We supply spraying aircraft to a large farm machinery maker, whose dealers sell them to contractors.
We need a new battery-powered crop spraying drone that folds to travel in a pickup.

1. Volume is 25,000 a year. Our customer reopens the price every year, so we aim for a factory cost of 1,800 euros without the battery, then 3 percent less each year. Several shops must be able to quote for every part.
2. It carries and sprays 20 litres (20 kg) a flight.
3. It flies for 0.13 hours, about 8 minutes, from a full tank, drawing 6.5 kW on average.
4. It takes the customer's existing battery: 51.8 V, 20 Ah, 8 kg, 108 x 208 x 255 mm. The battery has a 40 mm wide rail on each side, 276 mm over both, and two 8 mm contacts facing down, 28 mm apart. One person swaps it without tools.
5. Two people lift it: at most 40 kg with the battery and an empty tank.
6. Full lift is at least 1.6 times the loaded weight, for gusts and hard stops.
7. Folded, it fits a space 1,200 mm long and 1,000 mm wide. One person folds it without tools. It must not take off with a folding joint unlocked.
8. It sprays up to 10 litres a minute in all. The pilot can change the droplet size in flight.
9. The tank fills through an opening of at least 100 mm and lifts out without tools. The aircraft refuses to start with more than 20 kg aboard.
10. It works in pesticide mist and is hosed down daily.
11. Full, it stands on a 15 degree slope.
12. It follows the ground and detects obstacles by day and night.

**Design reasoning**

**What has to be lifted**

At the brief's limits the aircraft weighs 60 kg loaded. Four rotors then hover at 147 N each and must reach 235 N. I take 260 N per arm as the structural load.

Six rotors could survive a dead motor. They also need two more motors, controllers, arms and hinges, and the price aim rules that out. So a lost motor means a lost aircraft, which the buyer has yet to agree to. It must not come down on anybody, so the flight controller holds it inside a mapped, empty field, with a clear strip at the edge as wide as it can fall. When a motor is lost, the controller stops the other three at once, since they could drive the tilting aircraft beyond the strip. It works the strip out from height and speed, and doubles it for wind: from 3 m up at 6 m/s a fall takes 0.8 s and carries 4.7 m, so the strip is 9.4 m wide. Without a map it doesn't start. All this has yet to be programmed.

Propeller size follows from the power limit. Four 1,270 mm propellers need 4.1 kW in theory at 60 kg, which leaves 2.4 kW for losses. Four 900 mm propellers would fold more easily, but they need 5.7 kW before any loss. I choose 1,270 mm. The motors stand 1,335 mm apart lengthwise and 1,382 mm across, so front and rear discs clear each other by about 50 mm.

**Folding 2.6 metres into a pickup**

Each propeller has two blades on pivots 40 mm from the shaft, and they lie back along the arm. The arms swing 120 degrees, the front pair backward and the rear pair forward.

Both pairs need the same space beside the body, so they have to stack. The frame rises 9 degrees toward the nose and the fold axes are canted. Folded, the front motors end up about 550 mm above the ground and the rear ones about 315 mm. The sprayers under the rear motors then clear the ground by about 30 mm.

**An arm joint that stays tight**

Lift on the 598 mm arm puts 155 N m into the hinge, or about 138 N m after the weight at the motor. A threaded collar would be cheap, but its tightness depends on the user's hand. I use a swinging M6 screw with a cam lever that passes dead centre. Disc springs set the clamp force at 2.7 kN.

The faces press together about 27 mm above the middle, so the joint needs about 5.1 kN of pull. If hinge pin and latch share it equally, each takes 2.6 kN. That is close to the preload, so the latch misses a safe margin, and this joint gets the first load test. It also needs stronger disc springs. The test has to show how pin and latch really share the pull, which sets the springs' force. The lever has to be redrawn with them, for a taller stack, and will be harder to shut.

A snap catch is the second lock. A probe in each hinge root is to block the start until the joint is locked. Its tip sees a magnet in the shut lever. That alone would pass a lever shut beside a folded arm, so a second Hall switch, 9 mm behind the tip, looks sideways at a magnet in the hinge head. The probe signals only when both switches do, and one lead serves them.

The head's magnet is 4 mm across and 3 mm thick, and sits 5 mm from its switch. At 1.2 T it gives 0.6 T x (8 / 8.25 - 5 / 5.39), or 25 mT, and the switch closes at 10 mT. With the joint 5 mm ajar about 6 mT is left. At dead centre, though, the lever's equal magnet is only 4.3 mm from the tip. That gives up to 35 mT, so a lever not yet locked can count as shut.

Hinge root and head are forged 6061-T6, because a crack there costs the aircraft. The arm is a bought carbon tube, 40 x 36 mm. At the end of the hinge sleeve it sees 260 N x 528 mm over 2,160 mm³, or 64 MPa. The same tube in aluminium would weigh about 350 g instead of 200 g.

**One casting for both ends of the frame**

Carbon plates with spacers would be light, but they take many cuts and much handwork. I use two die-cast A380 tubs, joined by two aluminium box beams of 45 x 30 x 2 mm. The rear tub is the front one turned over, so one die makes 50,000 a year. At full lift the two front motors bend each beam with at most 173 N m, which gives 50 MPa.

The tubs and beams are also the cable ducts. The tubs' box spigots are milled, bonded into the beams and cross-bolted through crush sleeves.

**Motors without gears**

Each propeller sits directly on an outrunner rated at 10 N m, with a 17 N m peak. I estimate 6.7 N m in hover and 12.6 N m at full lift, both to be tested. A gearbox would allow a smaller motor, but it adds wear and oil in a dirty place.

I buy the stators and magnet rings and die-cast the parts around them. Two 6003 bearings carry the shaft.

Each motor leans 5 degrees about its arm. At hover thrust that adds about 11 N m to each rotor's own yaw torque (135 N x sin 5° x 0.96 m).

The speed controller sits in the clamp under its motor. The lower half of that clamp is its heat sink. Blades are injection moulded in PA6-GF30, since laid-up carbon blades would break the price. They need a spin test.

**Liquid that moves and is weighed**

The tank sits near the middle, with the battery ahead of it. The liquid's centre is about 40 mm behind the rotors' middle, so emptying it shifts the aircraft's centre by 20 x 40 / 55 = 15 mm, if the empty aircraft balances there. The battery alone pulls that balance 38 mm forward, which makes 28 mm, so all masses have to be summed. Putting the battery under the tank would place it in the drips.

The tank is blow-moulded HDPE, nominally 3 mm thick. It stands on three load cells, which measure the contents and can block an overloaded start. Three hand pins hold it down.

Diaphragm pumps pulsate and wear their membranes. I use two small centrifugal pumps, driven by magnets through a plastic wall, so no shaft seal touches pesticide.

Pressure nozzles tie droplet size to flow. A grooved 68 mm disc under each rear motor changes it by speed instead. At 12,000 rpm its rim runs at 43 m/s.

**Battery, cables and senses**

The battery drops between two flared nylon guides onto a fixed socket, and two hooks on each guide hold its rails. Copper busbars of 18 x 3 mm carry 125 A at 6.5 kW, or 2.3 A/mm². Leads run inside the arms in loose coils that take up the fold. The rear arms also hold the spray hoses.

Boards are to be varnished, which isn't in the model yet, and most openings have grommets, plugs or seals. The battery socket's trough drains through a 5 mm hole.

Two radars, a stereo camera, a tilting camera and headlamps are bought units.

**Landing gear**

Two bent aluminium loops stand 424 mm apart. Moulded sockets join them to the frame, and two cross tubes tie them together. The cross tubes also carry the camera, rear radar and aerials.

**Building and servicing**

1. Bond and bolt the frame, then fit hinge roots, guides and front load cells.
2. Fit busbars and the spray board, then add each arm with its controller and motor.
3. Close the tubs, then add the rear load cell, landing gear and nose.
4. Lower in the tank with its pumps already fitted.
5. Fit propellers and battery last.

For service the tank lifts out after three pins, two hose couplings and three plugs. The strainer unscrews from below.

**Check against the brief**

1. Cost: not costed, nor is the yearly 3 percent. Every part still needs quotes from several shops, above all the two-switch probe. The shared frame casting, moulded blades, blown tank and catalogue motors serve it.
2. 20 litres: met by estimate, about 31 litres to the brim. To be confirmed by filling.
3. Flight time: to be tested. 6.5 kW for 0.13 hours takes 845 Wh of the battery's 1,036 Wh.
4. Battery: met at nominal size, no tools: 40 mm rails in 40.5 mm channels, 276 mm between ribs 277 mm apart, and pins at 28 mm. The customer must still give the battery's tolerances.
5. Mass: met by estimate, 35 kg of the 40 allowed. The first build must be weighed.
6. Lift: to be tested. 4 x 260 N is 1.9 times the weight at 55 kg.
7. Folded size: met, about 950 x 810 mm of 1,200 x 1,000 with the latches open. Folding needs no tools, but whether one person can still shut the stiffer levers is to be tested. The start block isn't met yet: it takes a shut lever and a hinge head closed on its root, which a lever shut too early would prevent, but it needs a less sensitive switch at the tip. It doesn't see the screw's tension, so a slack latch would pass, though locked. The redrawn latch must show that tension too. The second switch adds cost to each arm.
8. Spray rate and droplets: to be tested.
9. Tank: opening (124 mm, where 100 is asked) and removal without tools are met. The overload block, which relies on the three cells, is to be tested.
10. Washing and pesticide: to be tested.
11. Slope: met by estimate. With the centre of mass about 430 mm up, it tips at atan(212 / 430) = 26 degrees, against 15.
12. Ground and obstacles: to be tested.

Besides the latch's thin margin, the tank needs care. An even parison would leave only about 1 mm at the front of its keel, so the moulder has to thicken the parison there.

I have yet to work the stronger latch and the less sensitive switch into the model below. They hold up the release.

design.py (build123d, millimetres) builds the pieces and their assembly, and ends with product, the parts list, where each made piece names the folder of its shop programs. Its other words: bodies: what moves as one, the first standing still; joins: how the copies of a body hold; joints: a tree, each at 0 in the pose drawn; stops: copies that meet at the end of a range; order: each copy with the way it comes from, and how far; show: about six seconds of the product at work; limbs: a latch, tab or flap that bends as part of its piece; carries: the load of its use; yearly: how many are made in a year; spec: the ratings, loads, sizes and flows of such a product; drives: what moves each axis; tools: tool points with their payload; balances: it walks, flies, swims or balances; harnesses: wires and cables with their ends, holds and runs, cut to length. Part 1 of 5:

FILE: design.py
"""Folding four-rotor crop sprayer, 20 litres. X forward, Y left, Z up; the skids stand on z = 0."""
import math
from bisect import bisect
from collections import defaultdict, namedtuple
from functools import cache
from itertools import accumulate

from build123d import *


SIDES = (1, -1)  # left, right
X, Y, Z = Vector(1, 0, 0), Vector(0, 1, 0), Vector(0, 0, 1)
PITCH = {3: 0.5, 4: 0.7, 5: 0.8, 6: 1, 8: 1, 10: 1, 14: 1.5, 20: 1.5, 36: 2}  # of the threads that are used
CLEAR = {3: 3.4, 4: 4.5, 5: 5.5, 6: 6.6, 8: 8.2}
CLINCH = {4: 5.4, 5: 6.4}  # holes for self-clinching nuts
PILOT = 2.8  # for 3.5 mm thread-forming screws
SHUT_OFF = 3.5  # degrees, where the halves of a mould shut on each other
EAR, THIN_EAR = 3, 2.5  # the fixing ears of bought units

# Frame: two yokes and two beams in a plane, the deck, that rises toward the nose. Yoke sizes are the front one's, on the deck.
DECK_AT, DECK_RISE = (5, 0, 434), 9
BEAM_W, BEAM_H, BEAM_WALL, BEAM_L, BEAM_Y = 30, 45, 2, 522, 160
YOKE_BACK, YOKE_FRONT, YOKE_HALF_H, YOKE_WALL, YOKE_DRAFT, LID_T, LID_BREAK = 262, 342, 32, 3, 1.5, 3, 0.5
YOKE_PLAN = [(YOKE_FRONT, 133), (369, 174), (306, 215), (YOKE_BACK, 192)]
FACE_AT, FACE_WALL, FACE_BLEND = (331, 185), 6, 5  # where an arm's hinge is bolted on
SPIGOT_L, BOND, SPIGOT_BOLTS = 50, 0.15, [(222, 11), (248, -11)]  # BOND is the epoxy's line in beams and arms
SPIGOT_PAD, GUSSET_L, GUSSET_Y = 7.5, 30, 173  # the thick wall and the rib that lead a spigot's moment into the tub
CRUSH_D = 7  # sleeves that keep bolts from crushing a beam
LEG_BOSSES = [(268, 132), (337.5, 136), (268, 188.5)]
LID_BOSSES, HATCH_Y = [(268, 98), (336, 98), (268, 45)], 110
FLOOR_BOSSES, FLOOR_BOSS_TOP = [(284, 78), (323, 78)], -24
NOTCH_W, PORT_Y, PORT_Z, PORT_D = 78, 40, 14, 22  # cable ways in the yoke's walls
SILL_L, SILL_W = 12, 120  # the thick strip of floor that carries the frame's twist past the notch
CELL_PORT = (115, 20)  # for a load cell's lead
HOSE_WAY, COAX_WAY, LID_DRAIN = (316, 76), (280, 58), (332, 87)  # in the rear lid
LID_SOCKETS = {"left pump": (292, 40), "right pump": (292, -40), "meter": (328, 55), "cell": (326, 34), "radar": (326, -34)}

# Arms. A hinge's x runs along the arm, its y toward the side that it folds to.
ARM_HEADING, ARM_DROOP, HINGE_CANT, MOTOR_CANT, FOLD = 57, 9.5, 12.5, 5, 120
ARM_L = 598  # from the hinge's faces to the motor
TUBE_D, TUBE_BORE, TUBE_FROM, TUBE_SHORT = 40, 36, 4, 48
HINGE_H, HEAD_D, ROOT_T, FLANGE_T, WAY_D, HINGE_PCD, NUT_PLATE_T = 55, 58, 14, 20, 30, 50, 6
FORGE_DRAFT, FORGE_STOCK, FORGE_R, FORGE_WEB, ROOT_PARTING = 3, 1, 1.5, 5, -7  # both halves are forged along the arm
SLEEVE_D, SLEEVE_BORE, SLEEVE_L, RIVET_X = 48, TUBE_D + 2 * BOND, 70, 60
PIVOT, PIVOT_D, LUG_H, BUSH_D, FORK_GAP, FORK_FLOOR = (10, 42), 8, 28, 10, 30.2, 31
DRAG_D, DRAG_L, DRAG_SPRINGS = 12, 16, 3.7  # the sprung bush that brakes the fold
SWING, EAR_T, EAR_H, EYE_GAP, BOLT_GAP = (-7, -42), 10, 26, 7.4, 6.6  # the latch's swing bolt
EYE_SLOT_END, BOLT_SLOT_END = -37, -38.8  # the end of the head's slot stops the screw at its seat
CAM_R, CAM_THROW, CAM_PAST, CAM_PRELOAD, LEVER_W, BARREL_D = 8.5, 1.5, 15, 0.02, 24, 10
WEAR_T, LATCH_SPRINGS = 1.5, 5.75  # the springs are 6.2 high when free, and press with 2.7 kN
CAM_FLAT, LIP_H = 7.2, 1.4  # the shut cam sits behind a lip; open, its flat passes over it
LEVER_L, LEVER_GAP, LEVER_BACK, LEVER_T, TRUNNION_SEAT = 76, 13.2, -11, 4, 3.5
LEVER_KNEE, LEVER_CRANK = 54, 19  # cranked toward the arm, so that it clears the nose when it is swung out
LEAD_IN, LEAD_IN_D, LEAD_IN_L = 20, 11, 3
LEVER_OPEN, SWING_OPEN, CATCH_OPEN = 60, 42.5, 6
BUNG_X, BUNG_T, BUNG_WIRES, BUNG_HOSE, HARNESS_D = -68, 10, (-8, 3), (8, 7), 11.5  # from the motor
CATCH_D, CATCH_W = 53, 14
HALL_Y, HALL_L, HALL_TIP, MAGNET_X = -30, 40, 14, -6.5  # the switch reaches through the head to a magnet in the shut lever
HEAD_MAGNET = (EAR_T / 2, HALL_Y, 5)  # seen by the probe's second switch when the head is closed on its root

# Power unit. The origin is on the arm's axis, x points outward, z along the shaft.
DRUM = [(70, 0), (69, 30), (62, 42), (56, 44)]
TRAY = [(70, 0), (69, -10), (60, -24)]
NECK_PLAN, NECK_H, MOUNT_WALL = [(-45, 45), (-112, 37)], 32, 2.5
MOUNT_TOP, MOUNT_ROOF, TRAY_FLOOR, FIN_TIP = 44, 40, -21, -30
DRUM_ROOM, TRAY_ROOM = [(67.5, 0), (66.5, 29), (60, MOUNT_ROOF)], [(67.5, 0), (66.5, -9), (58.8, TRAY_FLOOR)]
CLAMP_SCREWS, DRUM_SCREW, DRUM_SEAT = [(-92, 31.5), (-70, 34)], (45, 45), -20
CLAMP_SLIT, SEAM_T, SEAM_W = 1, 1.5, 3  # the seam's gasket is squeezed by a third
PEG_X, PEG_D = CLAMP_SCREWS[0][0], 7  # a peg of the tray in a hole of the tube sets the motor's cant and keeps it on the arm
HOSE_PORT, VALVE_PORT, LAMP_PORT, PHASE_PORT = (47, 0), (45, -17), (-81, 0), (0, 48)
SLEEVE_SIZE, PHASE_PITCH = (22, 8), 14  # of the stator's leads
ESC_PLAN, ESC_Z, ESC_SCREWS = [(38, 33), (24, 53), (-24, 53), (-44, 36)], -17, [(33, 29), (-38, 32)]
FOOT_PCD, PROP_PCD, BASE_PILOT = 62, 34, 42
STATOR_D, STATOR_BORE, STATOR_Z, STATOR_H, SLOTS, POLES = 111, 76, 52, 24, 36, 42
SHAFT_D, BEARING_D, BEARING_W, BEARING_Z = 17, 35, 10, (42, 66)  # bearings 6003
BELL_D, RING_BORE, RING_Z, BELL_Z, BELL_TOP = 122, 118, 48, 82, 100
PLATE_T, SPACER_H, BLADE_PIN, BLADE_BUSH_D, BLADE_ROOT_T, SHAFT_HEAD_D = 3, 14, 40, 12, 12, 22
# Blade sections: distance from the pivot, chord, pitch angle, thickness, leading edge
BLADE = [(4, 26, 0, 10, 13), (22, 29, 2, 9, 14), (50, 46, 13, 6.4, 18), (88, 78, 21, 6, 26), (135, 92, 19, 5.8, 30), (220, 85, 14.5, 5.5, 28),
         (340, 69, 11, 5, 23), (460, 53, 8.5, 4, 17), (550, 38, 7.5, 3.2, 10), (595, 18, 7, 2.2, -2)]
CONING, BLADE_SWING = 1.5, (114, 110)  # a blade swings forward and back until it meets the hub
ROTOR_HEADINGS = (10, -40, 13, 33)  # front left, front right, rear left, rear right
PAD_Y, PAD_SIZE, PAD_T, PEDESTAL_Z = (15, 43), (42, 13), 1, ESC_Z - 0.85  # squeezed between the two rows of transistors and the tray
STALK_BOSS_TOP = -19.5  # the bosses close the stalk's blind threads, and stay clear of the terminals' pins

# Atomizer. z runs up the stalk from the underside of the tray.
STALK_LEAN, STALK_CLOCK, STALK_SCREW_R, STALK_D, STALK_PAD = 12, 24, 22, 21, 4
STALK_TOP, CLIP_Z, CUP_RIM, CUP_SCREW_Z = -14, -108, -205, -197
SPINNER_D, SPINNER_TOP, SPINNER_FACE, SPINNER_SCREW_Y = 40, -172, -221, 12.5
FEED_TOP, FEED_INLET, FEED_FLOOR, VALVE_X, VALVE_TOP = -221.8, -234, -248, 37, -180
DISC_D, DISC_Z, DISC_GROOVES = 68, -256, 45
HOSE_D = 10

# Landing gear. A loop is flat: x forward, y up its plane from the foot.
SKID_D, SKID_WALL, SKID_BEND, SKID_Y, SPLAY = 20, 1.5, 50, 212, 8.5
SKID = [(-368, 112), (-361, 0), (-202, 0), (-112, 87), (136, 87), (220, 0), (397, 0), (404, 116)]
RAKES = (17, 21)  # front and rear leg
LEG_SHORT, SOCKET_L, SOCKET_BOLT, SOCKET_WALL, SOCKET_TAPER, FLANGE_PAD = 14, 66, 44, 3.2, 0.55, 4
SOCKET_BLENDS = (1.6, 0.3)  # into the flange, in front and at the rear, where the steep corner would sink with more
BRACE_D, BRACE_WALL, BRACE_Z, BRACE_SHORT, BRACE_BOLT = 16, 1.5, (287, 229), 14, 27
TEE_D, TEE_BRANCH_D, SADDLE_T, SADDLE_GAP, LAMP_Z = 27, 23, 3, 0.4, 246
AERIAL_Y = (-80, 65)

# Tank: blown in a mould that parts at y = 0
TANK_WALL, TANK_DRAFT, TANK_BLEND, KEEL_BLEND, STEP_R = 3, 1, 3, 8, 5
CHEEK_Y, CHEEK_AT, BROW_Z = 184, (-20, 523), 508  # each side swells into a cheek, which runs on as a brow over the load cell
HULL_EASE = (0.18, 0.25, 0.25)  # the share of each edge that goes into rounding the corners, pass by pass
HULL = [  # ribs round the side view, each from the middle outward: two points of the rim, the shoulder, then the cheek's foot, crest and face
    [(-64, 40, 384), (-64, 130, 386), (-74, 133, 450), (-56, 158, 454), (-38, 179, 458), (-36, CHEEK_Y, 472)],  # behind the keel
    [(-150, 30, 386), (-146, 104, 388), (-158, 118, 432), (-100, 146, 447), (-66, 177, 455), (-62, CHEEK_Y, 470)],
    [(-204, 25, 387), (-200, 70, 389), (-228, 106, 426), (-134, 139, 456), (-86, 176, 462), (-76, CHEEK_Y, 475)],  # the belly's tail
    [(-340, 30, 502), (-337, 81, 503), (-306, 110, 501), (-182, 137, 492), (-126, 176, 491), (-108, CHEEK_Y, 496)],  # the waist
    [(-320, 30, 590), (-317, 80, 588), (-290, 103, 575), (-170, 136, 526), (-124, 176, 518), (-106, CHEEK_Y, 513)],
    [(-206, 25, 646), (-208, 64, 644), (-191, 109, 622), (-54, 147, 570), (-33, 178, 558), (-30, CHEEK_Y, 546)],  # behind the neck
    [(-45, 28, 678), (-45, 70, 669), (-30, 132, 620), (10, 148, 570), (14, 179, 557), (10, CHEEK_Y, 545)],  # the crown
    [(115, 40, 641), (112, 90, 633), (44, 133, 612), (58, 148, 564), (50, 179, 545), (45, CHEEK_Y, 535)],
    [(116, 40, 580), (113, 98, 576), (102, 131, 574), (96, 149, 552), (86, 179, 541), (75, CHEEK_Y, 532)],  # the front, and the brow's top
    [(116, 40, 470), (114, 102, 478), (109, 124, 536), (104, 152, 529), (98, 178, 527), (84, CHEEK_Y, 525)],
    [(116, 40, 412), (113, 130, 414), (109, 132, BROW_Z), (105, 153, BROW_Z), (98, 179, BROW_Z), (83, CHEEK_Y, 517)],  # three run under the brow
    [(76, 40, 406), (76, 130, 408), (50, 133, BROW_Z), (50, 153, BROW_Z), (50, 180, BROW_Z), (48, CHEEK_Y, 517)],
    [(48, 40, 402), (48, 130, 404), (22, 133, BROW_Z), (21, 153, BROW_Z), (19, 180, BROW_Z), (9, CHEEK_Y, 517)],
    [(22, 40, 398), (22, 130, 400), (20, 133, 464), (18, 156, 465), (16, 180, 466), (6, CHEEK_Y, 477)]]  # the foot of the load cell's pocket
SUMP_X, SUMP_Z, KEEL_HALF_W, KEEL_R = 19, 236, 110, 12
KEEL_SIDE = [(-69, 460), (-69, 277), (-14, SUMP_Z), (51, SUMP_Z), (106, 286, 30), (106, 460)]
KEEL_PANEL, KEEL_BOSS = (70, 62, 12, (26, 352)), (44, 96, 12)  # a recess that stiffens each side, and a boss on the chin
FOOT_X, FOOT_Z, FOOT_L, FOOT_W, FOOT_R = -223, -30, 46, 48, 6  # on the deck: the rear seat's foot
FULL_Z = 536  # the mark for 20 litres; the load cells bar arming with more
NECK_AT, NECK_TILT, NECK_D, FILL_D, CAP_D, CAP_H = (-130, 0, 684), 13, 146, 124, 158, 27
BAYONET_Z, BAYONET_OUT, BAYONET_W, LOBE_W, LID_TURN = -15, 3, 18, 76, 45
GASKET_T, GASKET_GAP, LID_WALL = 5, 3.4, 2.5
SPOUT_D, SPOUT_L, SPOUT_BORE, SPOUT_SEAL_D, SPOUT_SEAL_L = 28, 10.5, 22, 34, 7  # the outlet
STRAINER_D, CUP_D, CUP_FOOT, CUP_LEDGE, CUP_TOP = 36, 43, -22, 8.5, 17  # heights from the pumps' axis
TAB_T, SUMP_BOLT = 4, (-14, 227)  # the mould pinches solid tabs for the manifold and the flowmeter
PUMP_INSERTS, INSERT_D, INSERT_L, POCKET_R = [(38, 266), (82, 300)], 8, 8, 3
METER_AT, METER_BOLTS = (-182, 0, -38), [(-3, 7), (13, 7)]  # on the deck
METER_H, METER_PORT_Y, METER_PORT_Z, METER_REACH, METER_OUTLET_X = 24, 22, -13, 36, -12
COUPLING_THREAD, COUPLING_DROP, COUPLING_REACH = 14, 32, 22
CELL_X, CELL_Z, CELL_H, CELL_PITCH, CELL_REACH, CELL_BUTTON = 112, 483, 15, 15, 62, 20
CELL_BOLT_Z, CELL_BOLT_X, CELL_BRACKET_W, SHEET_T, REAR_CELL_X = 460, 13, 44, 3, -285
CELL_W, CELL_TIP, CELL_BRACKET_T, CELL_SPACER_T = 13, 8, 4, 5
SEAT_PLAY, SEAT_WALL, TANK_PIN_D = 2.5, 3.5, 5  # the play takes up the moulding's scatter and its growth in the sun

# Pumps. z runs outward from the middle of the manifold.
PUMP_X, PUMP_Z, PUMP_SCREW_R = 90, 215, 32
PUMP_FACE, PUMP_OUTLET, PUMP_RIM, PUMP_BACK, PUMP_MOTOR, PUMP_END = 24, 35, 44, 47.5, 68, 111
PUMP_BORE, PUMP_SPIGOT, PUMP_MOTOR_D, PUMP_MOTOR_PCD, BARB_TIP = 48, 22, 56, 25, 48
PUMP_INLET, INLET_D, TEE_END, TEE_BORE, PUMP_GAP, WASHER_T = 9, 18, 20, 28, 1, 1.6
SPINDLE_D, SPINDLE_Z, SPINDLE_L, PUMP_BUSH_D, PUMP_BUSH_Z, PUMP_BUSH_L = 4, 22, 24, 8, 29.5, 11

# Battery and busbars
BATTERY_X, BATTERY_L, BATTERY_W, BATTERY_Z, BATTERY_TOP = 172, 108, 208, 297, 552
RAIL_W, RAIL_Y, RAIL_Z, RAIL_TOP = 40, 138, 420, 522
GUIDE_BOLT_X, GUIDE_BOLT_Z = 32, 471
SOCKET_X, SOCKET_Z, SOCKET_H, POLE_Y, SOCKET_EAR_Y = 247, 492, 20, 14, 30
BAR_T, BAR_BEND_X, TAIL_W, CARRIER_T = 3, 264, 18, 2.5
TROUGH_DRAIN, TROUGH_DRAIN_D = (237, 0), 5  # at the low end of the busbar carrier, between the poles
Bar = namedtuple("Bar", "side tail_z head lugs post tap")
BARS = {"plus": Bar(1, 484, (274, 301), (281, 294), (282, 4), (294, -7)), "minus": Bar(-1, 466, (304, 331), (311, 324), (320, -6), (311, 8))}
LUG_Y = 22

# Nose
NOSE_SEAM, NOSE_WALL, NOSE_TIP, NOSE_DRAFT, NOSE_FACED = 500, 2.5, 484, 1.5, 0.3
NOSE = [  # x, half width, bottom, top, fullness above and below
    (276, 122, 428, 564, (5, 3.5)), (310, 128, 426, 567, (5, 3.5)), (345, 130, 427, 566, (5, 3.5)), (365, 130, 430, 564, (5, 3.5)),
    (405, 128, 440, 557, (5, 3.5)), (450, 124, 458, 545, (5.5, 4.5)), (NOSE_TIP, 118, 475, 532, (6, 6))]
NOSE_ENDS = dict(start=(8, "flat"), end=(8, "flat"), draft=3.5)
HUMP_X, HUMP_L, HUMP_W, HUMP_TOP, HUMP_LEDGE = 364, 134, 116, 591, 573
DOME_X, DOME_D, DOME_H, DOME_SCREW_R, RADAR_SCREW_Y = 350, 59, 66, 34, 16
DOME_BANDS = (6, 14, 22, 30, 38)
WINDOW_W, WINDOW_H, VISOR_T = 192, 16, 2
NOSE_SCREWS = [(360, 112, 530), (455, 102, 512)]
BOARD_T, MAIN_AT, MAIN_SIZE, MAIN_SCREW = 1.6, (400, 0, 472), (84, 156), (36, 72)
SPRAY_X, SPRAY_SIZE = 302, (56, 170)
VISION_AT, VISION_EAR, NOSE_PORT = (468, 0, 497), 86, (378, 92)
MODULE_AT, MODULE_EAR, AERIAL_PORTS = (314.5, 42), 29, (-13, 13)
RECEIVER_AT, RECEIVER_EAR = (418, 76, 529), 23  # two satellite receivers, whose base line gives the heading
NOSE_PORT_Z, NOSE_LIP = 452, 2.5

# The boards' sockets: reference, kind, place, turn, and the net of each pin
Plug = namedtuple("Plug", "ref kind at turn nets")
HANDS, CAN = {1: "left", -1: "right"}, ["CANH", "CANL"]
ESC_PLUGS = {"plus": Plug("J1", "terminal", (-14, -11.5), 0, ["VBAT"]), "minus": Plug("J7", "terminal", (-14, -25.5), 0, ["GND"]),
             "phases": Plug("J2", "solder", (0, 29), 0, ["U", "V", "W"]),
             "bus": Plug("J3", "PH", (-27, -34), 90, CAN), "lamp": Plug("J4", "PH", (-22, -44), 90, ["VOUT", "LAMP"]),
             "atomizer": Plug("J5", "VH", (6, -26), 0, ["VDISC", "GND", "DISC"]), "valve": Plug("J6", "PH", (23, -36), 90, ["VOUT", "VALVE"])}
MAIN_PLUGS = {"feed": Plug("J1", "XT30", (-5, 22), -90, ["GND", "VBAT"]), "trunk": Plug("J2", "VH", (-6, -24), -90, ["VAUX", "GND", *CAN]),
              "Flight controller": Plug("J3", "GH", (4, 44), 90, ["+5V", "GND", *CAN]),
              "Radio module": Plug("J4", "PH", (4, -44), 90, ["VRADIO", "GND", *CAN, "VIDEOP", "VIDEON"]),
              "radar": Plug("J5", "XH", (-30, 0), 90, ["VRADAR", "GND", *CAN]), "vision": Plug("J6", "XH", (34, 0), 90, ["VVISION", "GND", *CAN]),
              "camera": Plug("J7", "PH", (2, 62), 0, ["VCAMERA", "GND", "VIDEOP", "VIDEON", "TILT"])}
SPRAY_PLUGS = {"trunk": Plug("J1", "VH", (-18, -14), 0, ["VAUX", "GND", *CAN]), "radar": Plug("J2", "PH", (18, -30), 0, ["+12V", "GND", *CAN]),
               "meter": Plug("J3", "PH", (-2, 28), 0, ["+12V", "GND", "FLOW1", "FLOW2"]), "cell": Plug("J4", "ZH", (14, 28), 0, ["+3V3", "GND", "CELLP", "CELLN"])}
for number, (sign, word) in enumerate(HANDS.items(), 1):
    latch_nets = ["+3V3", "GND", f"LATCH{number}"]
    MAIN_PLUGS |= {f"{word} bus": Plug(f"J{number}1", "PH", (-14, sign * 40), 90, CAN), f"{word} latch": Plug(f"J{number}2", "PH", (-32, sign * 48), 90, latch_nets),
                   f"{word} cell": Plug(f"J{number}3", "ZH", (-22, sign * 50), 90, ["+3V3", "GND", f"CELL{number}P", f"CELL{number}N"]),
                   f"{word} lamp": Plug(f"J{number}4", "XH", (-20, sign * 66), 0, [f"VLAMP{number}", f"LAMP{number}"]),
                   f"{word} receiver": Plug(f"J{number}5", "PH", (34, sign * 52), 90, ["VSAT", "GND", *CAN])}
    SPRAY_PLUGS |= {f"{word} bus": Plug(f"J{number}1", "PH", (20, sign * 64), 0, CAN), f"{word} latch": Plug(f"J{number}2", "PH", (4, sign * 77), 0, latch_nets),
                    f"{word} pump": Plug(f"J{number}3", "VH", (-8, sign * 44), 0, [f"VPUMP{number}", "GND", f"PUMP{number}"])}


# ---- Sketches and features that many pieces share

CUT = Mode.SUBTRACT
Bore = namedtuple("Bore", "at along d depth kind", defaults=["drilled"])  # kind: drilled, reamed or tapped


def tan(degrees):
    return math.tan(math.radians(degrees))


def polar(r, degrees):
    return r * math.cos(math.radians(degrees)), r * math.sin(math.radians(degrees))


def circle_of(d, count=4, start=45):
    return [polar(d / 2, start + 360 * k / count) for k in range(count)]


def both(half):
    """The points of the left half, then those of the right half."""
    return [*half, *((p[0], -p[1], *p[2:]) for p in reversed(half))]


def point(place, *xyz):
    return (place * Pos(*xyz)).position


def way(place, direction):
    return point(place, *direction) - place.position


def facing(at, direction):
    return Plane(at, z_dir=direction).location


def outline(corners, r=0, inset=0):
    """A polygon with round corners; a corner is (x, y) or (x, y, its own radius)."""
    with BuildSketch() as sketch:
        points = [c[:2] for c in corners]
        area = sum(a[0] * b[1] - a[1] * b[0] for a, b in zip(points, points[1:] + points[:1]))
        Polygon(*(points if area > 0 else points[::-1]), align=None)
        for c in corners:
            if radius := c[2] if len(c) > 2 else r:
                fillet(sketch.vertices().sort_by_distance((*c[:2], 0))[0], radius)
        if inset:
            offset(amount=-inset)
    return sketch.sketch


def oblong(length, width, r=0, at=(0, 0)):
    return outline([(at[0] + i * length / 2, at[1] + j * width / 2) for i, j in ((1, 1), (-1, 1), (-1, -1), (1, -1))], r)


def prism(sketch, z0, z1, draft=0, mode=Mode.ADD):
    """The sketch at z0, drawn up or down to z1, narrowing by the draft."""
    return extrude(Pos(0, 0, z0) * sketch, abs(z1 - z0), dir=Z * math.copysign(1, z1 - z0), taper=draft, mode=mode)


def across(sketch, half_width, mode=Mode.ADD):
    """A side view (x, z), drawn out to both sides."""
    return extrude(Plane.XZ.offset(-half_width) * sketch, 2 * half_width, mode=mode)


def turned(profile, place=Location(), mode=Mode.ADD, r=0):
    """A profile (radius, z), revolved about the place's z."""
    return revolve(place * (Plane.XZ * outline(profile, r)), Axis(place.position, way(place, Z)), mode=mode)


def pegs(spots, d, z0, z1, draft=0, mode=Mode.ADD, place=Location()):
    """Round bosses or holes, d across at z0, narrowing by the draft toward z1."""
    end, plane = d / 2 - abs(z1 - z0) * tan(draft), Plane((0, 0, z0), X, Z * (z1 - z0))
    peg = Solid.make_cone(d / 2, end, abs(z1 - z0), plane) if draft else Solid.make_cylinder(end, abs(z1 - z0), plane)
    add([place * Pos(*spot) * peg for spot in spots], mode=mode)


def rod(d, z0, z1, draft=0, mode=Mode.ADD, place=Location()):
    pegs([(0, 0)], d, z0, z1, draft, mode, place)


def drill(holes):
    """Threads are plain at the major diameter; the tap drill goes two pitches deeper."""
    cores = [h._replace(d=h.d - PITCH[h.d], depth=h.depth + 2 * PITCH[h.d]) for h in holes if h.kind == "tapped"]
    for some in filter(None, (holes, cores)):
        add([Solid.make_cylinder(h.d / 2, h.depth, Plane(h.at, z_dir=h.along)) for h in some], mode=CUT)


def creases(part, angle=5):
    """The edges at which two faces meet at more than an angle."""
    normals = defaultdict(list)
    for face in part.faces():
        for edge in face.edges():
            normals[edge].append(face.normal_at(edge @ 0.5))
    return [edge for edge, (first, *others) in normals.items() if others and first.get_angle(others[0]) > angle]


ALONG_X, ALONG_Y, FLIP = Rot(0, 90, 0), Rot(-90, 0, 0), Rot(180, 0, 0)  # turn z to +x, to +y, to -z


def section(x, y0, y1, z0, z1, n, mid, slope, side):
    """The outline across X at x: y0 to y1 wide at height mid, z0 to z1 high. n: 2 an ellipse, 3 full, 6 nearly square; (above, below) if they differ. Both halves lean in from mid by slope, the draft."""
    y, half, edges = (y0 + y1) / 2, (y1 - y0) / 2, []
    for high, power in zip((z1 - mid, z0 - mid), n if isinstance(n, tuple) else (n, n)):
        if abs(high) < 1e-6:
            edges.append(Edge.make_line((x, y1, mid), (x, y0, mid)))
            continue
        lean = min(slope * abs(high), 0.6 * half)
        turns = [k * math.pi / 400 for k in range(401)]
        rise = [abs(math.sin(t)) ** (2 / power) if 0 < k < 400 else 0 for k, t in enumerate(turns)]
        fine = [Vector(x, y + (half - lean * r) * math.copysign(abs(math.cos(t)) ** (2 / power), math.cos(t)), mid + high * r) for t, r in zip(turns, rise)]
        run = [0, *accumulate((b - a).length for a, b in zip(fine, fine[1:]))]
        spots = [(bisect(run, s := run[-1] * k / 12) - 1, s) for k in range(1, 12)]
        points = [fine[0], *(fine[i] + (fine[i + 1] - fine[i]) * ((s - run[i]) / (run[i + 1] - run[i])) for i, s in spots), fine[-1]]
        ways = [Vector(0, -lean, way * high).normalized() * (run[-1] / 12) for way in (1, -1)]
        edges.append(Edge.make_spline(points, ways, parameters=list(range(13)), scale=False))
    return Wire([edges[side < 0], Edge.make_line((x, y0, mid), (x, y1, mid))] if side else edges)


def rounded(s, depth, how):
    """Rows that close the end s over depth: a "dome", a barrel about "y" or "z" (which narrows at its tip, for draft), or "flat" with an edge of that radius."""
    x, y0, y1, z0, z1, n, mid = s
    y, out = (y0 + y1) / 2, []
    for f in (0.12, 0.2, 0.3, 0.4, 0.5, 0.6, 0.7, 0.8, 0.87, 0.93, 0.97, 0.99, 1):
        fy, fz = {"dome": (f, f), "y": (1, f), "z": (f, 1 - (1 - f) ** 4 * 1.3), "flat": (1, 1)}[how]
        edge = abs(depth) * (1 - f) * (how == "flat")
        out.append((x + depth * (1 - math.sqrt(1 - f * f)), y + (y0 - y) * fy + edge, y + (y1 - y) * fy - edge, mid + (z0 - mid) * fz + edge, mid + (z1 - mid) * fz - edge, n, mid))
    return out


def even(rows):
    """Rows at even steps, on curves that pass through the given ones and never overshoot them: a loft through uneven sections bulges."""
    flat = [(*r[:5], *(r[5] if isinstance(r[5], tuple) else (r[5], r[5])), r[6]) for r in rows]
    steps = [math.hypot(b[0] - a[0], max(abs(v - u) for u, v in zip(a[1:5], b[1:5]))) for a, b in zip(flat, flat[1:])]
    rates = [[(v - u) / h for u, v in zip(a, b)] for a, b, h in zip(flat, flat[1:], steps)]
    slopes = [rates[0], *([2 * p * q / (p + q) if p * q > 0 else 0 for p, q in zip(a, b)] for a, b in zip(rates, rates[1:])), rates[-1]]
    out, count = [], min(max(round(sum(steps) / 15), 20), 40)
    for i in range(count):
        s, k = i * sum(steps) / (count - 1), 0
        while k < len(steps) - 1 and s > steps[k]:
            s, k = s - steps[k], k + 1
        t, h = s / steps[k], steps[k]
        r = [(1 + 2 * t) * (1 - t) ** 2 * a + t * (1 - t) ** 2 * h * p + t * t * (3 - 2 * t) * b + t * t * (t - 1) * h * q for a, b, p, q in zip(flat[k], flat[k + 1], slopes[k], slopes[k + 1])]
        out.append((*r[:5], (r[5], r[6]), r[7]))
    return out


def laid(rows, wall, start, end, past):
    rows = [(*r[:5], r[5] if len(r) > 5 else 2.5, r[6] if len(r) > 6 else (r[3] + r[4]) / 2) for r in rows]
    if wall:
        slope = lambda k, i: (rows[min(k + 1, len(rows) - 1)][i] - rows[max(k - 1, 0)][i]) / (rows[min(k + 1, len(rows) - 1)][0] - rows[max(k - 1, 0)][0])
        rows = [(r[0], *(r[i] + wall * math.hypot(1, slope(k, i)) * (1 if i % 2 else -1) for i in range(1, 5)), *r[5:]) for k, r in enumerate(rows)]
    for way, how in ((1, start), (-1, end)):
        first, rest = (rows[0], rows[1:]) if way > 0 else (rows[-1], rows[-2::-1])
        first = (first[0] + way * (wall if how else -past * bool(wall)), *first[1:])
        rows = ((rounded(first, way * max(how[0] - wall, 1), how[1]) if how else [first]) + rest)[::way]
    return even(rows)


def body(rows, wall=0.0, start=None, end=None, side=0, past=1.0, draft=1.5, at=Plane.XY):
    """A smooth solid along X through rows (x, y0, y1, z0, z1, n, mid); n and mid may be left off; mid = z0 (a flat bottom) is for solid bodies with square or dome ends only.
    start, end: (depth, "dome", "y", "z" or "flat") closes that end inside the first or last x, round or with an edge radius, and the next row lies further in than depth; None cuts it square and leaves it open.
    With wall: the room inside, which runs past an open end. side: 1 or -1 gives only what lies above or below mid; a room then reaches 1 past it, so that a half shell is the one less the other. at: where X, Y and Z lie."""
    rows = [(*r[:6], r[6] - side * bool(wall)) for r in laid(rows, wall, start, end, past)]
    near = [(rows[max(k - 1, 0)], rows[min(k + 1, len(rows) - 1)]) for k in range(len(rows))]
    steep = [min(math.hypot(1, max(abs(b[1] - a[1]), abs(b[2] - a[2])) / (b[0] - a[0])), 4) for a, b in near]
    return Solid.make_loft([at * section(*r, math.tan(math.radians(draft)) * s, side) for r, s in zip(rows, steep)])


# ---- The skeleton

DECK = Pos(*DECK_AT) * Rot(0, -DECK_RISE, 0)
YOKES = (DECK, DECK * Rot(0, 180, 0))  # the rear yoke is the front one turned over
FACES = [Pos(FACE_AT[0], s * FACE_AT[1]) * Rot(0, 0, s * ARM_HEADING) * Rot(0, ARM_DROOP, 0) * Rot(90 - s * (90 - HINGE_CANT), 0, 0) for s in SIDES]
LOOPS = {s: Pos(0, s * SKID_Y, SKID_D / 2) * Rot(90 + s * SPLAY, 0, 0) for s in SIDES}
NECK = Pos(*NECK_AT) * Rot(0, -NECK_TILT, 0)
PUMPS = {s: Plane((PUMP_X, 0, PUMP_Z), -X, Y * s).location for s in SIDES}
METER = DECK * Pos(*METER_AT)
COUPLINGS = {s: METER * Pos(METER_OUTLET_X, s * METER_PORT_Y, -METER_H) * Rot(0, 180, 0) for s in SIDES}
CAM_CENTRE = polar(CAM_THROW, 180 + CAM_PAST)  # shut, the cam stands past its dead centre
BARREL = (EAR_T + WEAR_T + CAM_R - CAM_CENTRE[0] - CAM_PRELOAD, SWING[1])
BLADE_Z = BELL_TOP + PLATE_T + SPACER_H / 2
Arm = namedtuple("Arm", "name rear side hinge motor rotor stalk spin")


def arm_at(rear, side, heading):
    """Each motor stands square to its arm and leans toward the middle of the aircraft's side, which helps it to yaw."""
    hinge = YOKES[rear] * FACES[side < 0] * Pos(ROOT_T, 0, 0)
    along, spin = way(hinge, X), side if rear else -side
    motor = Plane(point(hinge, ARM_L, 0, 0), along, along.cross(Z.cross(along))).location * Rot(spin * MOTOR_CANT, 0, 0)
    rotor = motor * Rot(0, 0, heading - round(math.degrees(math.atan2(along.Y, along.X))))
    stalk = motor * Pos(0, 0, FIN_TIP) * Rot(0, 0, side * STALK_CLOCK) * Rot(0, STALK_LEAN, 0)
    return Arm(f"{'rear' if rear else 'front'} {'left' if side > 0 else 'right'}", rear, side, hinge, motor, rotor, stalk, spin)


ARMS = [arm_at(k // 2, SIDES[k % 2], heading) for k, heading in enumerate(ROTOR_HEADINGS)]


def leg_line(rear):
    """A leg's knee and its way up, in the plane of its loop."""
    return Vector(*SKID[0 if rear else -1]), Vector(*polar(1, 90 - RAKES[1] if rear else 90 + RAKES[0]))


def on_leg(rear, side, plane):
    """Where a leg passes through a plane: z runs up the leg, x points inboard."""
    knee, up = leg_line(rear)
    knee, up = point(LOOPS[side], *knee), way(LOOPS[side], up)
    return Plane(knee + up * ((plane.origin - knee).dot(plane.z_dir) / up.dot(plane.z_dir)), up.cross(up.cross(Y * side)), up).location


def leg_seat(rear):
    """The face that the leg sockets are screwed to: the front yoke's floor, the rear yoke's leg plates."""
    return YOKES[rear] * Pos(0, 0, YOKE_HALF_H + LID_T if rear else -YOKE_HALF_H)


SOCKETS = {(rear, s): on_leg(rear, s, Plane(leg_seat(rear))) for rear in (0, 1) for s in SIDES}
TEES = {(rear, s): on_leg(rear, s, Plane.XY.offset(BRACE_Z[rear])) for rear in (0, 1) for s in SIDES}
TEE_SKEW = 8  # between a brace and the square to its leg
BRACES = [Pos(TEES[rear, 1].position.X, 0, BRACE_Z[rear]) for rear in (0, 1)]
BRACE_L = [round(2 * (TEES[rear, 1].position.Y - BRACE_SHORT)) - 1 for rear in (0, 1)]
CELL_SCREWS = [(0, 0), (CELL_PITCH, 0)]
REAR_CELL_SCREWS = [(-REAR_CELL_X - x, y) for x, y in CELL_SCREWS]
CELL_BOLTS = [(CELL_X - CELL_PITCH / 2 + s * CELL_BOLT_X, CELL_BOLT_Z) for s in SIDES]
GUIDE_BOLTS = [(BATTERY_X + s * GUIDE_BOLT_X, GUIDE_BOLT_Z) for s in SIDES]
FRAME_BOLTS = [(p.X, p.Z) for yoke in YOKES for x, z in SPIGOT_BOLTS for p in [point(yoke, x, 0, z)]]


# ---- Frame

YOKE_HOLES = [
    *(Bore(point(face, 0, y, z), way(face, -X), d, FACE_WALL + 2) for face in FACES
      for y, z, d in [(0, 0, WAY_D), *((*p, CLEAR[6]) for p in circle_of(HINGE_PCD))]),
    *(Bore(point(face, 0, HALL_Y, 0), way(face, -X), 7, FACE_WALL + FACE_BLEND) for face in FACES),
    *(Bore((x, s * (BEAM_Y + 14), z), -Y * s, CRUSH_D + 0.1, 30) for x, z in SPIGOT_BOLTS for s in SIDES),
    *(Bore((*p, s * YOKE_HALF_H), -Z * s, 5, 14, "tapped") for p in both(LEG_BOSSES) for s in SIDES),
    *(Bore((*p, YOKE_HALF_H), -Z, 5, 14, "tapped") for p in both(LID_BOSSES)),
    *(Bore((*p, FLOOR_BOSS_TOP), -Z, 4, 10, "tapped") for p in both(FLOOR_BOSSES)),
    *(Bore((YOKE_FRONT + 1, s * PORT_Y, PORT_Z), -X, PORT_D, 12) for s in SIDES),
    *(Bore((YOKE_BACK - 1, s * CELL_PORT[0], CELL_PORT[1]), X, 8, 6) for s in SIDES)]
SPIGOT_W, SPIGOT_H, SPIGOT_STOCK = BEAM_W - 2 * (BEAM_WALL + BOND), BEAM_H - 2 * (BEAM_WALL + BOND), 1.2


def spigot_core(side):
    """The cable way through a spigot, which a slide of the die forms."""
    mouth = Plane.YZ.offset(YOKE_BACK - SPIGOT_L) * oblong(SPIGOT_W - 5, SPIGOT_H - 5, 3, (side * BEAM_Y, 0))
    return extrude(mouth, SPIGOT_L + SPIGOT_PAD + 2, dir=X, taper=0.7, mode=Mode.PRIVATE)


def yoke_room():
    """The inside of the tub, and its notch."""
    top, floor = YOKE_HALF_H, YOKE_WALL - YOKE_HALF_H
    with BuildPart() as room:
        prism(outline(both(YOKE_PLAN), 8, YOKE_WALL), top, floor, YOKE_DRAFT)
        for face in FACES:
            split(bisect_by=Plane(face * ALONG_X).offset(-FACE_WALL), keep=Keep.BOTTOM)
        fillet([edge for edge in creases(room.part, 30) if abs((edge % 0.5).Z) > 0.9], FACE_BLEND)
        fillet(room.edges().group_by(Axis.Z)[0], 1.2)
        for (x, y), outward in zip(LEG_BOSSES + LID_BOSSES, (180, -15, 148, 180, 0, 180)):
            for s in SIDES:
                prism(Pos(x, s * y) * Rot(0, 0, s * outward) * oblong(18, 10.2, 3, (4, 0)), floor - 1, top + 1, 0.55, CUT)
        pegs(both(FLOOR_BOSSES), 10, floor, FLOOR_BOSS_TOP, 3, CUT)
        prism(oblong(2 * SILL_L, SILL_W, 5, (YOKE_BACK, 0)), floor - 1, FLOOR_BOSS_TOP, 6, CUT)
        for s in SIDES:
            prism(oblong(2 * SPIGOT_PAD + 2, 58, 0, (YOKE_BACK, s * BEAM_Y)), floor - 1, top + 1, 1, CUT)
            loft([Pos(YOKE_BACK + SPIGOT_PAD, s * GUSSET_Y, z) * oblong(*size) for z, size in ((floor - 1, (2 * GUSSET_L, 5)), (top - 2, (8, 3)))], ruled=True, mode=CUT)
        prism(oblong(18, NOTCH_W, 0, (YOKE_BACK, 0)), top, FLOOR_BOSS_TOP, SHUT_OFF)
    return room.part


def make_yoke(machined=True):
    """An open tub that carries two arms and two legs and is the trunk for their cables. Its box spigots are milled parallel and bonded into the beams."""
    blank_top = SPIGOT_H / 2 + SPIGOT_STOCK
    with BuildPart() as yoke:
        prism(outline(both(YOKE_PLAN), 8), YOKE_HALF_H, -YOKE_HALF_H, YOKE_DRAFT)
        fillet(yoke.edges().group_by(Axis.Z)[0], 2)
        for face in FACES:
            split(bisect_by=Plane(face * ALONG_X), keep=Keep.BOTTOM)
        for s in SIDES:
            prism(oblong(SPIGOT_L + 4, SPIGOT_W + 2 * SPIGOT_STOCK, 0, (YOKE_BACK + 2 - SPIGOT_L / 2, s * BEAM_Y)), blank_top, -blank_top, 0.8)
        add([yoke_room(), *(spigot_core(s) for s in SIDES)], mode=CUT)
        if machined:
            for s in SIDES:
                stock = oblong(BEAM_W, BEAM_H, 0, (s * BEAM_Y, 0)) - oblong(SPIGOT_W, SPIGOT_H, 2, (s * BEAM_Y, 0))
                extrude(Plane.YZ.offset(BEAM_L / 2) * stock, SPIGOT_L, dir=-X, mode=CUT)
            drill(YOKE_HOLES)
    return yoke.part


def lid_holes(rear):
    spots = REAR_CELL_SCREWS if rear else both([(MODULE_AT[0], MODULE_AT[1] + s * MODULE_EAR) for s in SIDES])
    return [Bore((*p, LID_T), -Z, CLINCH[4], LID_T + 2) for p in spots]


def lid_plan():
    edge = [(FACE_AT[0] + dx + ex, FACE_AT[1] + dy + ey) for s in (-1, 1) for dx, dy in [polar(4, ARM_HEADING)] for ex, ey in [polar(38, ARM_HEADING + 90 * s)]]
    return outline(both([YOKE_PLAN[0], *edge, YOKE_PLAN[3]]), 6)


def make_yoke_lid(rear, machined=True):
    """Closes a yoke. The rear one lies between the legs, so that it comes off without them, and carries the sealed sockets and the hoses' grommets."""
    with BuildPart() as lid:
        prism(outline(both([(YOKE_FRONT, HATCH_Y), (YOKE_BACK, HATCH_Y)]), 2) if rear else lid_plan(), 0, LID_T)
        pegs(both(LEG_BOSSES + LID_BOSSES), CLEAR[5], 0, LID_T, mode=CUT)
        for spots, d in ((both([HOSE_WAY]), 14), ([COAX_WAY], 8), (LID_SOCKETS.values(), CLEAR[8]), (both([LID_DRAIN]), 3)) if rear else ():
            pegs(spots, d, 0, LID_T, mode=CUT)
        if machined:
            drill(lid_holes(rear))
        if machined and not rear:
            chamfer(lid.faces().sort_by(Axis.Z)[-1].outer_wire().edges(), LID_BREAK)
    return lid.part


def make_leg_plate():
    """Closes an end of the rear yoke, under a leg socket."""
    with BuildPart() as plate:
        prism(lid_plan(), 0, LID_T)
        split(bisect_by=Plane((0, HATCH_Y + 0.6, 0), z_dir=Y))
        pegs(LEG_BOSSES, CLEAR[5], 0, LID_T, mode=CUT)
    return plate.part


NOTCH_SEAL_T = 6


def make_notch_seal(rear):
    """Plugs a yoke's notch up to the lid; x lies across the yoke. The front one stands on the busbar carrier and grips the bars' tails."""
    low, top = FLOOR_BOSS_TOP + (0 if rear else CARRIER_T) - 0.3, YOKE_HALF_H + 0.3
    side = [(NOTCH_W / 2 + 0.3 - (top - z) * tan(SHUT_OFF), z) for z in (low, top)]
    with BuildPart() as seal:
        prism(outline([*side, *((-y, z) for y, z in reversed(side))]), 0, NOTCH_SEAL_T)
        for bar in () if rear else BARS.values():
            prism(oblong(TAIL_W, BAR_T, 0, (bar.side * POLE_Y, bar_shift(bar).Z - BAR_T / 2)), 0, NOTCH_SEAL_T, mode=CUT)
    return seal.part


BEAM_BOLTS = FRAME_BOLTS + CELL_BOLTS + GUIDE_BOLTS
BEAM_HOLES = [Bore(point(DECK.inverse(), x, BEAM_W / 2, z), -Y, CRUSH_D + 0.1, BEAM_W + 3) for x, z in BEAM_BOLTS]


def make_side_beam():
    with BuildPart() as beam:
        with BuildSketch(Plane.YZ):
            RectangleRounded(BEAM_W, BEAM_H, BEAM_WALL)
            Rectangle(BEAM_W - 2 * BEAM_WALL, BEAM_H - 2 * BEAM_WALL, mode=CUT)
        extrude(amount=BEAM_L / 2, both=True)
        drill(BEAM_HOLES)
    return beam.part


# ---- Arm hinge and latch

ROOT_BACK, FORK_FACE = -ROOT_T - FORGE_STOCK, 32.5
ROOT_PROFILE = [(ROOT_BACK, -57.5, 3), (ROOT_PARTING, -58), (FORGE_STOCK, -57.5, 3), (FORGE_STOCK, FORK_FACE, 3), (19, 33.5, 8), (19, 51, 8),
                (ROOT_PARTING, 52.5), (-11, 52, 4), (ROOT_BACK, 37, 4)]
ROOT_FACE = [(-62, 13.5), (-34, 13.5, 6), (-25, 26, 8), (32, 29.5, 20), (56, 29.5)]  # (y, z) on the parting, from the latch's fork to the pivot's
HEEL = [(p.X, p.Y, r) for x, y, r in ((-16, -6, 2), (-16, FORK_FLOOR - PIVOT[1], 0), (-4, FORK_FLOOR - PIVOT[1], 2)) for p in [point(Pos(*PIVOT) * Rot(0, 0, -FOLD), x, y, 0)]]
HEAD_PARTING = HEEL[1][0]  # through the heel's tip
LIP_Y, LIP_TOP = -45.6, EAR_T + WEAR_T + LIP_H
LIP_STOCK = LIP_TOP + FORGE_STOCK
HEAD_PROFILE = [(-FORGE_STOCK, -50, 3), (HEAD_PARTING, -50.7), (11, -50.5, 2), (LIP_STOCK, -45.4, 2), (LIP_STOCK, -31, 4), (22, -23, 4), (28, 23, 4),
                (FLANGE_T, 31, 4), (FLANGE_T, 46, 8), *HEEL, (-FORGE_STOCK, 42, 4)]
HEAD_FACE = [(-54, 13), (-28, 13, 8), (-18, 22, 6), (18, 22, 6), (26, 16.5, 8), (66, 16.5)]  # (y, z) on the parting, from the latch's ear to the lug
LUG_CHEEK = [(16, 32), (30, LUG_H / 2, 6), (72, LUG_H / 2)]
ROOT_PIN_HOLES = [Bore((*PIVOT, HINGE_H / 2), -Z, PIVOT_D, HINGE_H + 4, "reamed"), Bore((*PIVOT, HINGE_H / 2), -Z, DRAG_D, DRAG_L, "reamed"),
                  Bore((*SWING, EAR_H / 2 + 1), -Z, BARREL_D, EAR_H + 5, "reamed")]
HEAD_HOLES = [Bore((*PIVOT, LUG_H / 2), -Z, BUSH_D, LUG_H + 4, "reamed"), *(Bore((RIVET_X, 0, s * SLEEVE_D / 2), -Z * s, 4, 8) for s in SIDES)]
HALL_WAY = Bore((0, HALL_Y, 0), X, 8, EAR_T)
MAGNET_WAY = Bore((*HEAD_MAGNET[:2], 16), -Z, 4.1, 16 - HEAD_MAGNET[2])  # blind, from the ear's flank


def shoulder(edge, side):
    """What lies beyond an edge (y, z), above (1) or below (-1)."""
    return outline([(p[0], side * p[1], *p[2:]) for p in [*edge, (edge[-1][0], 40), (edge[0][0], 40)]])


def forged(face, profile, parting):
    """What lies inside a plan profile and a face (y, z), which is drafted both ways from the parting."""
    with BuildPart() as blank:
        extrude(Plane.YZ.offset(parting) * outline(both(face)), 30, both=True, taper=FORGE_DRAFT)
        prism(outline(profile), -HEAD_D, HEAD_D, mode=Mode.INTERSECT)
        fillet([edge for edge in creases(blank.part, 20) if abs(edge.center().Z) > 1], FORGE_R)
    return blank.part


def slot(end, far, width, r):
    return outline([(end, width / 2, r), (far, width / 2), (far, -width / 2), (end, -width / 2, r)])


def eye_window():
    """The latch screw swings in it, and stops at its outer end."""
    end = SWING[1] - 3 / math.cos(math.radians(SWING_OPEN)) + SWING[0] * tan(SWING_OPEN)
    return oblong(EYE_SLOT_END - end, EYE_GAP, 3.2, ((EYE_SLOT_END + end) / 2, 0))


def root_forging():
    """A plate with the pivot's boss; the cable way is sunk from both sides."""
    with BuildPart() as blank:
        add(forged(ROOT_FACE, ROOT_PROFILE, ROOT_PARTING))
        for mouth, floor in ((FORGE_STOCK, ROOT_PARTING + FORGE_WEB / 2), (ROOT_BACK, ROOT_PARTING - FORGE_WEB / 2)):
            turned([(0, mouth), (WAY_D / 2 - FORGE_STOCK, mouth), (13, floor, 4), (0, floor)], ALONG_X, CUT)
    return blank.part


def root_land():
    """The milled face that the head abuts."""
    return outline(both([(-66, 38), (FORK_FACE, 38)]))


def make_hinge_root():
    with BuildPart() as root:
        add(root_forging())
        split(bisect_by=Plane.YZ.offset(-ROOT_T))
        extrude(Plane.YZ * root_land(), FLANGE_T, mode=CUT)
        extrude(Plane.YZ * slot(FORK_FLOOR, 60, FORK_GAP, 0), FLANGE_T, both=True, mode=CUT)
        for s in SIDES:
            extrude(Plane.YZ * Pos(0, s * (HINGE_H + FORK_GAP) / 2) * slot(FORK_FLOOR, 60, FORK_GAP, 0), FLANGE_T, both=True, mode=CUT)
        extrude(Plane.YZ * eye_window(), FLANGE_T, both=True, mode=CUT)
        drill([Bore((0, 0, 0), -X, WAY_D, ROOT_T), Bore((0, HALL_Y, 0), -X, 6.1, ROOT_T)])
        drill([Bore((0, *p), -X, d, depth) for p in circle_of(HINGE_PCD) for d, depth in ((CLEAR[6], ROOT_T), (11, 6.5))])
        turned([(0, -1), (WAY_D / 2, -1), (WAY_D / 2 + 1, 0), (0, 0)], ALONG_X, CUT)
        drill(ROOT_PIN_HOLES)
    return root.part


def head_forging():
    """A boss, sunk from both ends, between the latch's ear and the lug."""
    back, tip, rim = -FORGE_STOCK, SLEEVE_L + FORGE_STOCK, HEAD_D / 2
    with BuildPart() as blank:
        add(forged(HEAD_FACE, HEAD_PROFILE, HEAD_PARTING))
        turned([(0, back), (rim - 0.6, back, FORGE_R), (rim, HEAD_PARTING), (SLEEVE_D / 2 + FORGE_STOCK, tip, FORGE_R), (0, tip)], ALONG_X)
        turned([(0, tip), (SLEEVE_BORE / 2 - FORGE_STOCK, tip), (16, 36, 5), (0, 36)], ALONG_X, CUT)
        turned([(0, back), (WAY_D / 2 - FORGE_STOCK, back), (12, 22, 5), (0, 22)], ALONG_X, CUT)
    return blank.part


def ear_seat():
    """The wear plate's seat, between the lip and the sleeve."""
    return outline(both([(LIP_Y, 26), (-SLEEVE_D / 2 - 1, 26)]), 9.2)


def lip_land():
    return Pos(-10, 0) * ear_seat()


def make_hinge_head():
    """The heel on its lug meets the floor of the root's fork when the arm is folded."""
    with BuildPart() as head:
        add(head_forging())
        extrude(Plane.YZ * oblong(140, 70), SLEEVE_L, mode=Mode.INTERSECT)
        turned([(SLEEVE_D / 2, FLANGE_T), (42, FLANGE_T), (42, SLEEVE_L), (SLEEVE_D / 2, SLEEVE_L)], ALONG_X, CUT)
        extrude(Plane.YZ.offset(EAR_T) * ear_seat(), FLANGE_T, mode=CUT)
        extrude(Plane.YZ.offset(LIP_TOP) * lip_land(), FLANGE_T, mode=CUT)
        for s in SIDES:
            extrude(Plane.YZ * shoulder(LUG_CHEEK, s), FLANGE_T, mode=CUT)
        extrude(Plane.YZ * slot(BOLT_SLOT_END, -60, BOLT_GAP, 3.2), LIP_TOP, mode=CUT)
        turned([(0, 0), (WAY_D / 2 + 1, 0), (WAY_D / 2, 1), (WAY_D / 2, TUBE_FROM), (SLEEVE_BORE / 2, TUBE_FROM),
                (SLEEVE_BORE / 2, SLEEVE_L - 1), (SLEEVE_BORE / 2 + 1, SLEEVE_L), (0, SLEEVE_L)], ALONG_X, CUT)
        drill([HALL_WAY, MAGNET_WAY, *HEAD_HOLES])
    return head.part


def make_wear_plate():
    """The cam's hard seat, bonded on the head's ear against its lip."""
    with BuildPart() as plate:
        prism(oblong(11, EAR_H, 1, (LIP_Y + 5.9, 0)), 0, WEAR_T)
        prism(slot(BOLT_SLOT_END, -60, BOLT_GAP, 2), 0, WEAR_T, mode=CUT)
    return plate.part


def make_tube_bung(rear):
    """Closes the arm tube's outer end and grips the harness, and in a rear arm the hose."""
    with BuildPart() as bung:
        rod(TUBE_BORE + 0.6, 0, BUNG_T)
        pegs([BUNG_WIRES], HARNESS_D, 0, BUNG_T, mode=CUT)
        if rear:
            pegs([BUNG_HOSE], HOSE_D, 0, BUNG_T, mode=CUT)
    return bung.part


NUT_PLATE_HOLES = [Bore((*p, NUT_PLATE_T), -Z, 6, NUT_PLATE_T + 2, "tapped") for p in circle_of(HINGE_PCD)]

def make_nut_plate(machined=True):
    with BuildPart() as plate:
        prism(oblong(48, 48, 6), 0, NUT_PLATE_T)
        rod(WAY_D + 2, 0, NUT_PLATE_T, mode=CUT)
        if machined:
            drill(NUT_PLATE_HOLES)
    return plate.part


MAGNET_Y, BRIDGE_T = HALL_Y - SWING[1], 3.5


def lever_profile():
    with BuildSketch() as profile:
        with Locations(CAM_CENTRE):
            Circle(CAM_R)
        back = [(LEVER_KNEE + 1, LEVER_BACK, 10), (LEVER_L, LEVER_BACK + LEVER_CRANK, 1.5)]
        face = [(LEVER_L - 2, LEVER_BACK + LEVER_CRANK + LEVER_T - 0.5, 1.5), (LEVER_KNEE, LEVER_BACK + LEVER_T, 6), (32, LEVER_BACK + LEVER_T)]
        add(outline([(0, LEVER_BACK), *back, *face, (28, -1, 6), (0, 7)]))
        add(outline([(MAGNET_X, 0), (MAGNET_X, MAGNET_Y + 3.3, 1), (MAGNET_X + BRIDGE_T, MAGNET_Y + 3.3), (4, 4)]))
        add(Rot(0, 0, LEVER_OPEN) * oblong(10, 30, 0, (-CAM_FLAT - 5, 0)), mode=CUT)
    return profile.sketch


LEVER_HOLES = [Bore((0, 0, LEVER_W / 2), -Z, BARREL_D, LEVER_W + 4, "reamed"), Bore((MAGNET_X, MAGNET_Y, 0), X, 4.1, BRIDGE_T + 0.5)]


def lever_slot():
    """A channel for the screw's head and its key. When the lever is open, the channel's end lies on the screw."""
    floor = LEVER_BACK + LEVER_T
    ends = [((y + 3 / math.cos(math.radians(LEVER_OPEN))) / tan(LEVER_OPEN), y) for y in (-60, floor)]
    return outline([(-80, -60), *ends, (40, floor), (40, 60), (-80, 60)])


def make_latch_lever(machined=True):
    with BuildPart() as lever:
        prism(lever_profile(), -LEVER_W / 2, LEVER_W / 2)
        prism(lever_slot(), -LEVER_GAP / 2, LEVER_GAP / 2, mode=CUT)
        prism(outline([(MAGNET_X + x, MAGNET_Y + y, r) for x, y, r in both([(BRIDGE_T, 3.3, 0), (0, 3.3, 1)])]), -LEVER_GAP / 2, LEVER_GAP / 2)  # the magnet's bridge
        rod(BARREL_D - 1, -LEVER_W / 2, LEVER_W / 2, mode=CUT)
        for s in SIDES:  # lead-ins for the drag rings, ISO 3601-2
            rod(LEAD_IN_D, s * LEVER_W / 2, s * (LEVER_W / 2 - LEAD_IN_L), LEAD_IN, CUT)
        if machined:
            drill(LEVER_HOLES)
    return lever.part


TRUNNION_D, TRUNNION_HOLE = BARREL_D - 0.18, Bore((TRUNNION_SEAT, 0, 0), -X, 6.2, BARREL_D)
GROOVE_D, GROOVE_W, GROOVE_Z = 7.5, 2, 9.3  # for the O-rings whose drag keeps the open lever open


def trunnion_flat():
    return oblong(30, LEVER_GAP)


def make_latch_trunnion():
    """The lever turns on it, and the screw's head bears on its flat through disc springs; turning the screw sets the latch."""
    with BuildPart() as trunnion:
        rod(TRUNNION_D, -LEVER_W / 2, LEVER_W / 2)
        chamfer(trunnion.edges().sort_by(Axis.Z)[-1], 0.5)
        add([Pos(0, 0, s * GROOVE_Z - GROOVE_W / 2) * make_ring(BARREL_D, GROOVE_D, GROOVE_W) for s in SIDES], mode=CUT)
        extrude(Plane.YZ.offset(TRUNNION_SEAT) * trunnion_flat(), BARREL_D, mode=CUT)
        drill([TRUNNION_HOLE])
    return trunnion.part


CATCH_HOLES = [Bore((0, s * CATCH_D / 2, 0), -Y * s, 4, 5) for s in SIDES]
CATCH_ROOT = (-26, LEVER_W / 2 + 1.1)


def make_safety_catch(machined=True):
    """The second lock: a ring on the sleeve with a rest for the lever and a barbed finger that snaps over it."""
    rest, back, side = SWING[1] + LEVER_BACK + LEVER_T, SWING[1] + LEVER_BACK - 0.4, LEVER_W / 2 + 0.3
    with BuildPart() as catch:
        for s in SIDES:
            rod(CATCH_D, 0, s * CATCH_W / 2, 0.6)
            prism(outline([(-24, 1.5), (rest, 1.5), (rest, -1.5), (-24, -1.5)]), 0, s * CATCH_W / 2, 0.6)
            prism(outline([(-20, side), (back, side), (back, side - 2), (back - 1.2, side - 2), (back - 7, side + 0.8),
                           (back - 7, side + 2.3), (-20, side + 2.3)], 0.3), 0, s * CATCH_W / 2, 0.6)
        for s in SIDES:
            rod(SLEEVE_D + 0.1, 0, s * CATCH_W / 2, -0.6, CUT)
        if machined:
            drill(CATCH_HOLES)
    return catch.part


# ---- Power unit

NECK_END, SADDLE_X = NECK_PLAN[1][0], -55
STALK_SCREWS = [polar(STALK_SCREW_R, 90 * i + STALK_CLOCK * j) for i in SIDES for j in SIDES]  # a pair for the left arm, a pair for the right
MOUNT_HOLES = [*(Bore((*p, 0), Z, 5, 12, "tapped") for p in both([*CLAMP_SCREWS, DRUM_SCREW])),
               *(Bore((*p, NECK_H), -Z, 3, 8, "tapped") for p in both(CLAMP_SCREWS[:1]))]
TRAY_HOLES = [*(Bore((*p, ESC_Z), -Z, 3, 7.5, "tapped") for p in both(ESC_SCREWS)), *(Bore((*p, FIN_TIP), Z, 4, 7.2, "tapped") for p in STALK_SCREWS)]


def clamshell_room(profile, up):
    with BuildPart() as room:
        prism(outline(both([NECK_PLAN[0], (NECK_END + 3, NECK_PLAN[1][1])]), 8, MOUNT_WALL), 0, up * (NECK_H - MOUNT_WALL), 3)
        fillet(room.edges().group_by(Axis.Z)[-(up > 0)], 1.5)
        turned([(0, 0), profile[0], *((*p, 2) for p in profile[1:]), (0, profile[-1][1])])
        for x, width in ((SADDLE_X, 6.4), *((x, 8.6) for x, _ in CLAMP_SCREWS)):
            prism(oblong(width, 62, 0, (x, 0)), up * MOUNT_TOP, 0, 0.8, CUT)
        for (x, y), outward, cored in [*((p, 90, 12) for p in CLAMP_SCREWS), (DRUM_SCREW, 45, 16)]:
            width = 9.6 if up > 0 else cored
            for s in SIDES:
                prism(Pos(x, s * y) * Rot(0, 0, s * outward) * slot(-width / 2, 12, width, width / 2 - 0.5), up * MOUNT_ROOF, 0, 0.55, CUT)
        if up > 0:
            prism(oblong(30, 11, 0, (SADDLE_X - 9, 0)), 18, NECK_H - MOUNT_WALL, 3)  # way for the lamp's leads
        rod(TUBE_D - 0.04, NECK_END - 40, -TUBE_SHORT + 1, place=ALONG_X)
    return room.part


def clamshell(profile, room, up):
    """Half of the housing that clamps the arm tube: a drum, and a neck with four saddles."""
    with BuildPart() as half:
        prism(outline(both(NECK_PLAN), 8), 0, up * NECK_H, 3)
        fillet(half.edges().group_by(Axis.Z)[-(up > 0)], 3)
        turned([(0, 0), profile[0], *((*p, 4) for p in profile[1:]), (0, profile[-1][1])])
        add(clamshell_room(room, up), mode=CUT)
    return half.part


def make_motor_mount(machined=True):
    with BuildPart() as mount:
        add(clamshell(DRUM, DRUM_ROOM, 1))
        rod(BASE_PILOT - 0.1, MOUNT_ROOF, MOUNT_TOP, -1.5, CUT)
        pegs(circle_of(FOOT_PCD), CLEAR[5], MOUNT_ROOF, MOUNT_TOP, -3, CUT)
        prism(oblong(*(v + 6 for v in SLEEVE_SIZE), 6, PHASE_PORT), MOUNT_TOP, MOUNT_ROOF - 1, 3, CUT)
        pegs([LAMP_PORT], 10, NECK_H, NECK_H - 3, 3, CUT)
        if machined:
            drill(MOUNT_HOLES)
    return mount.part
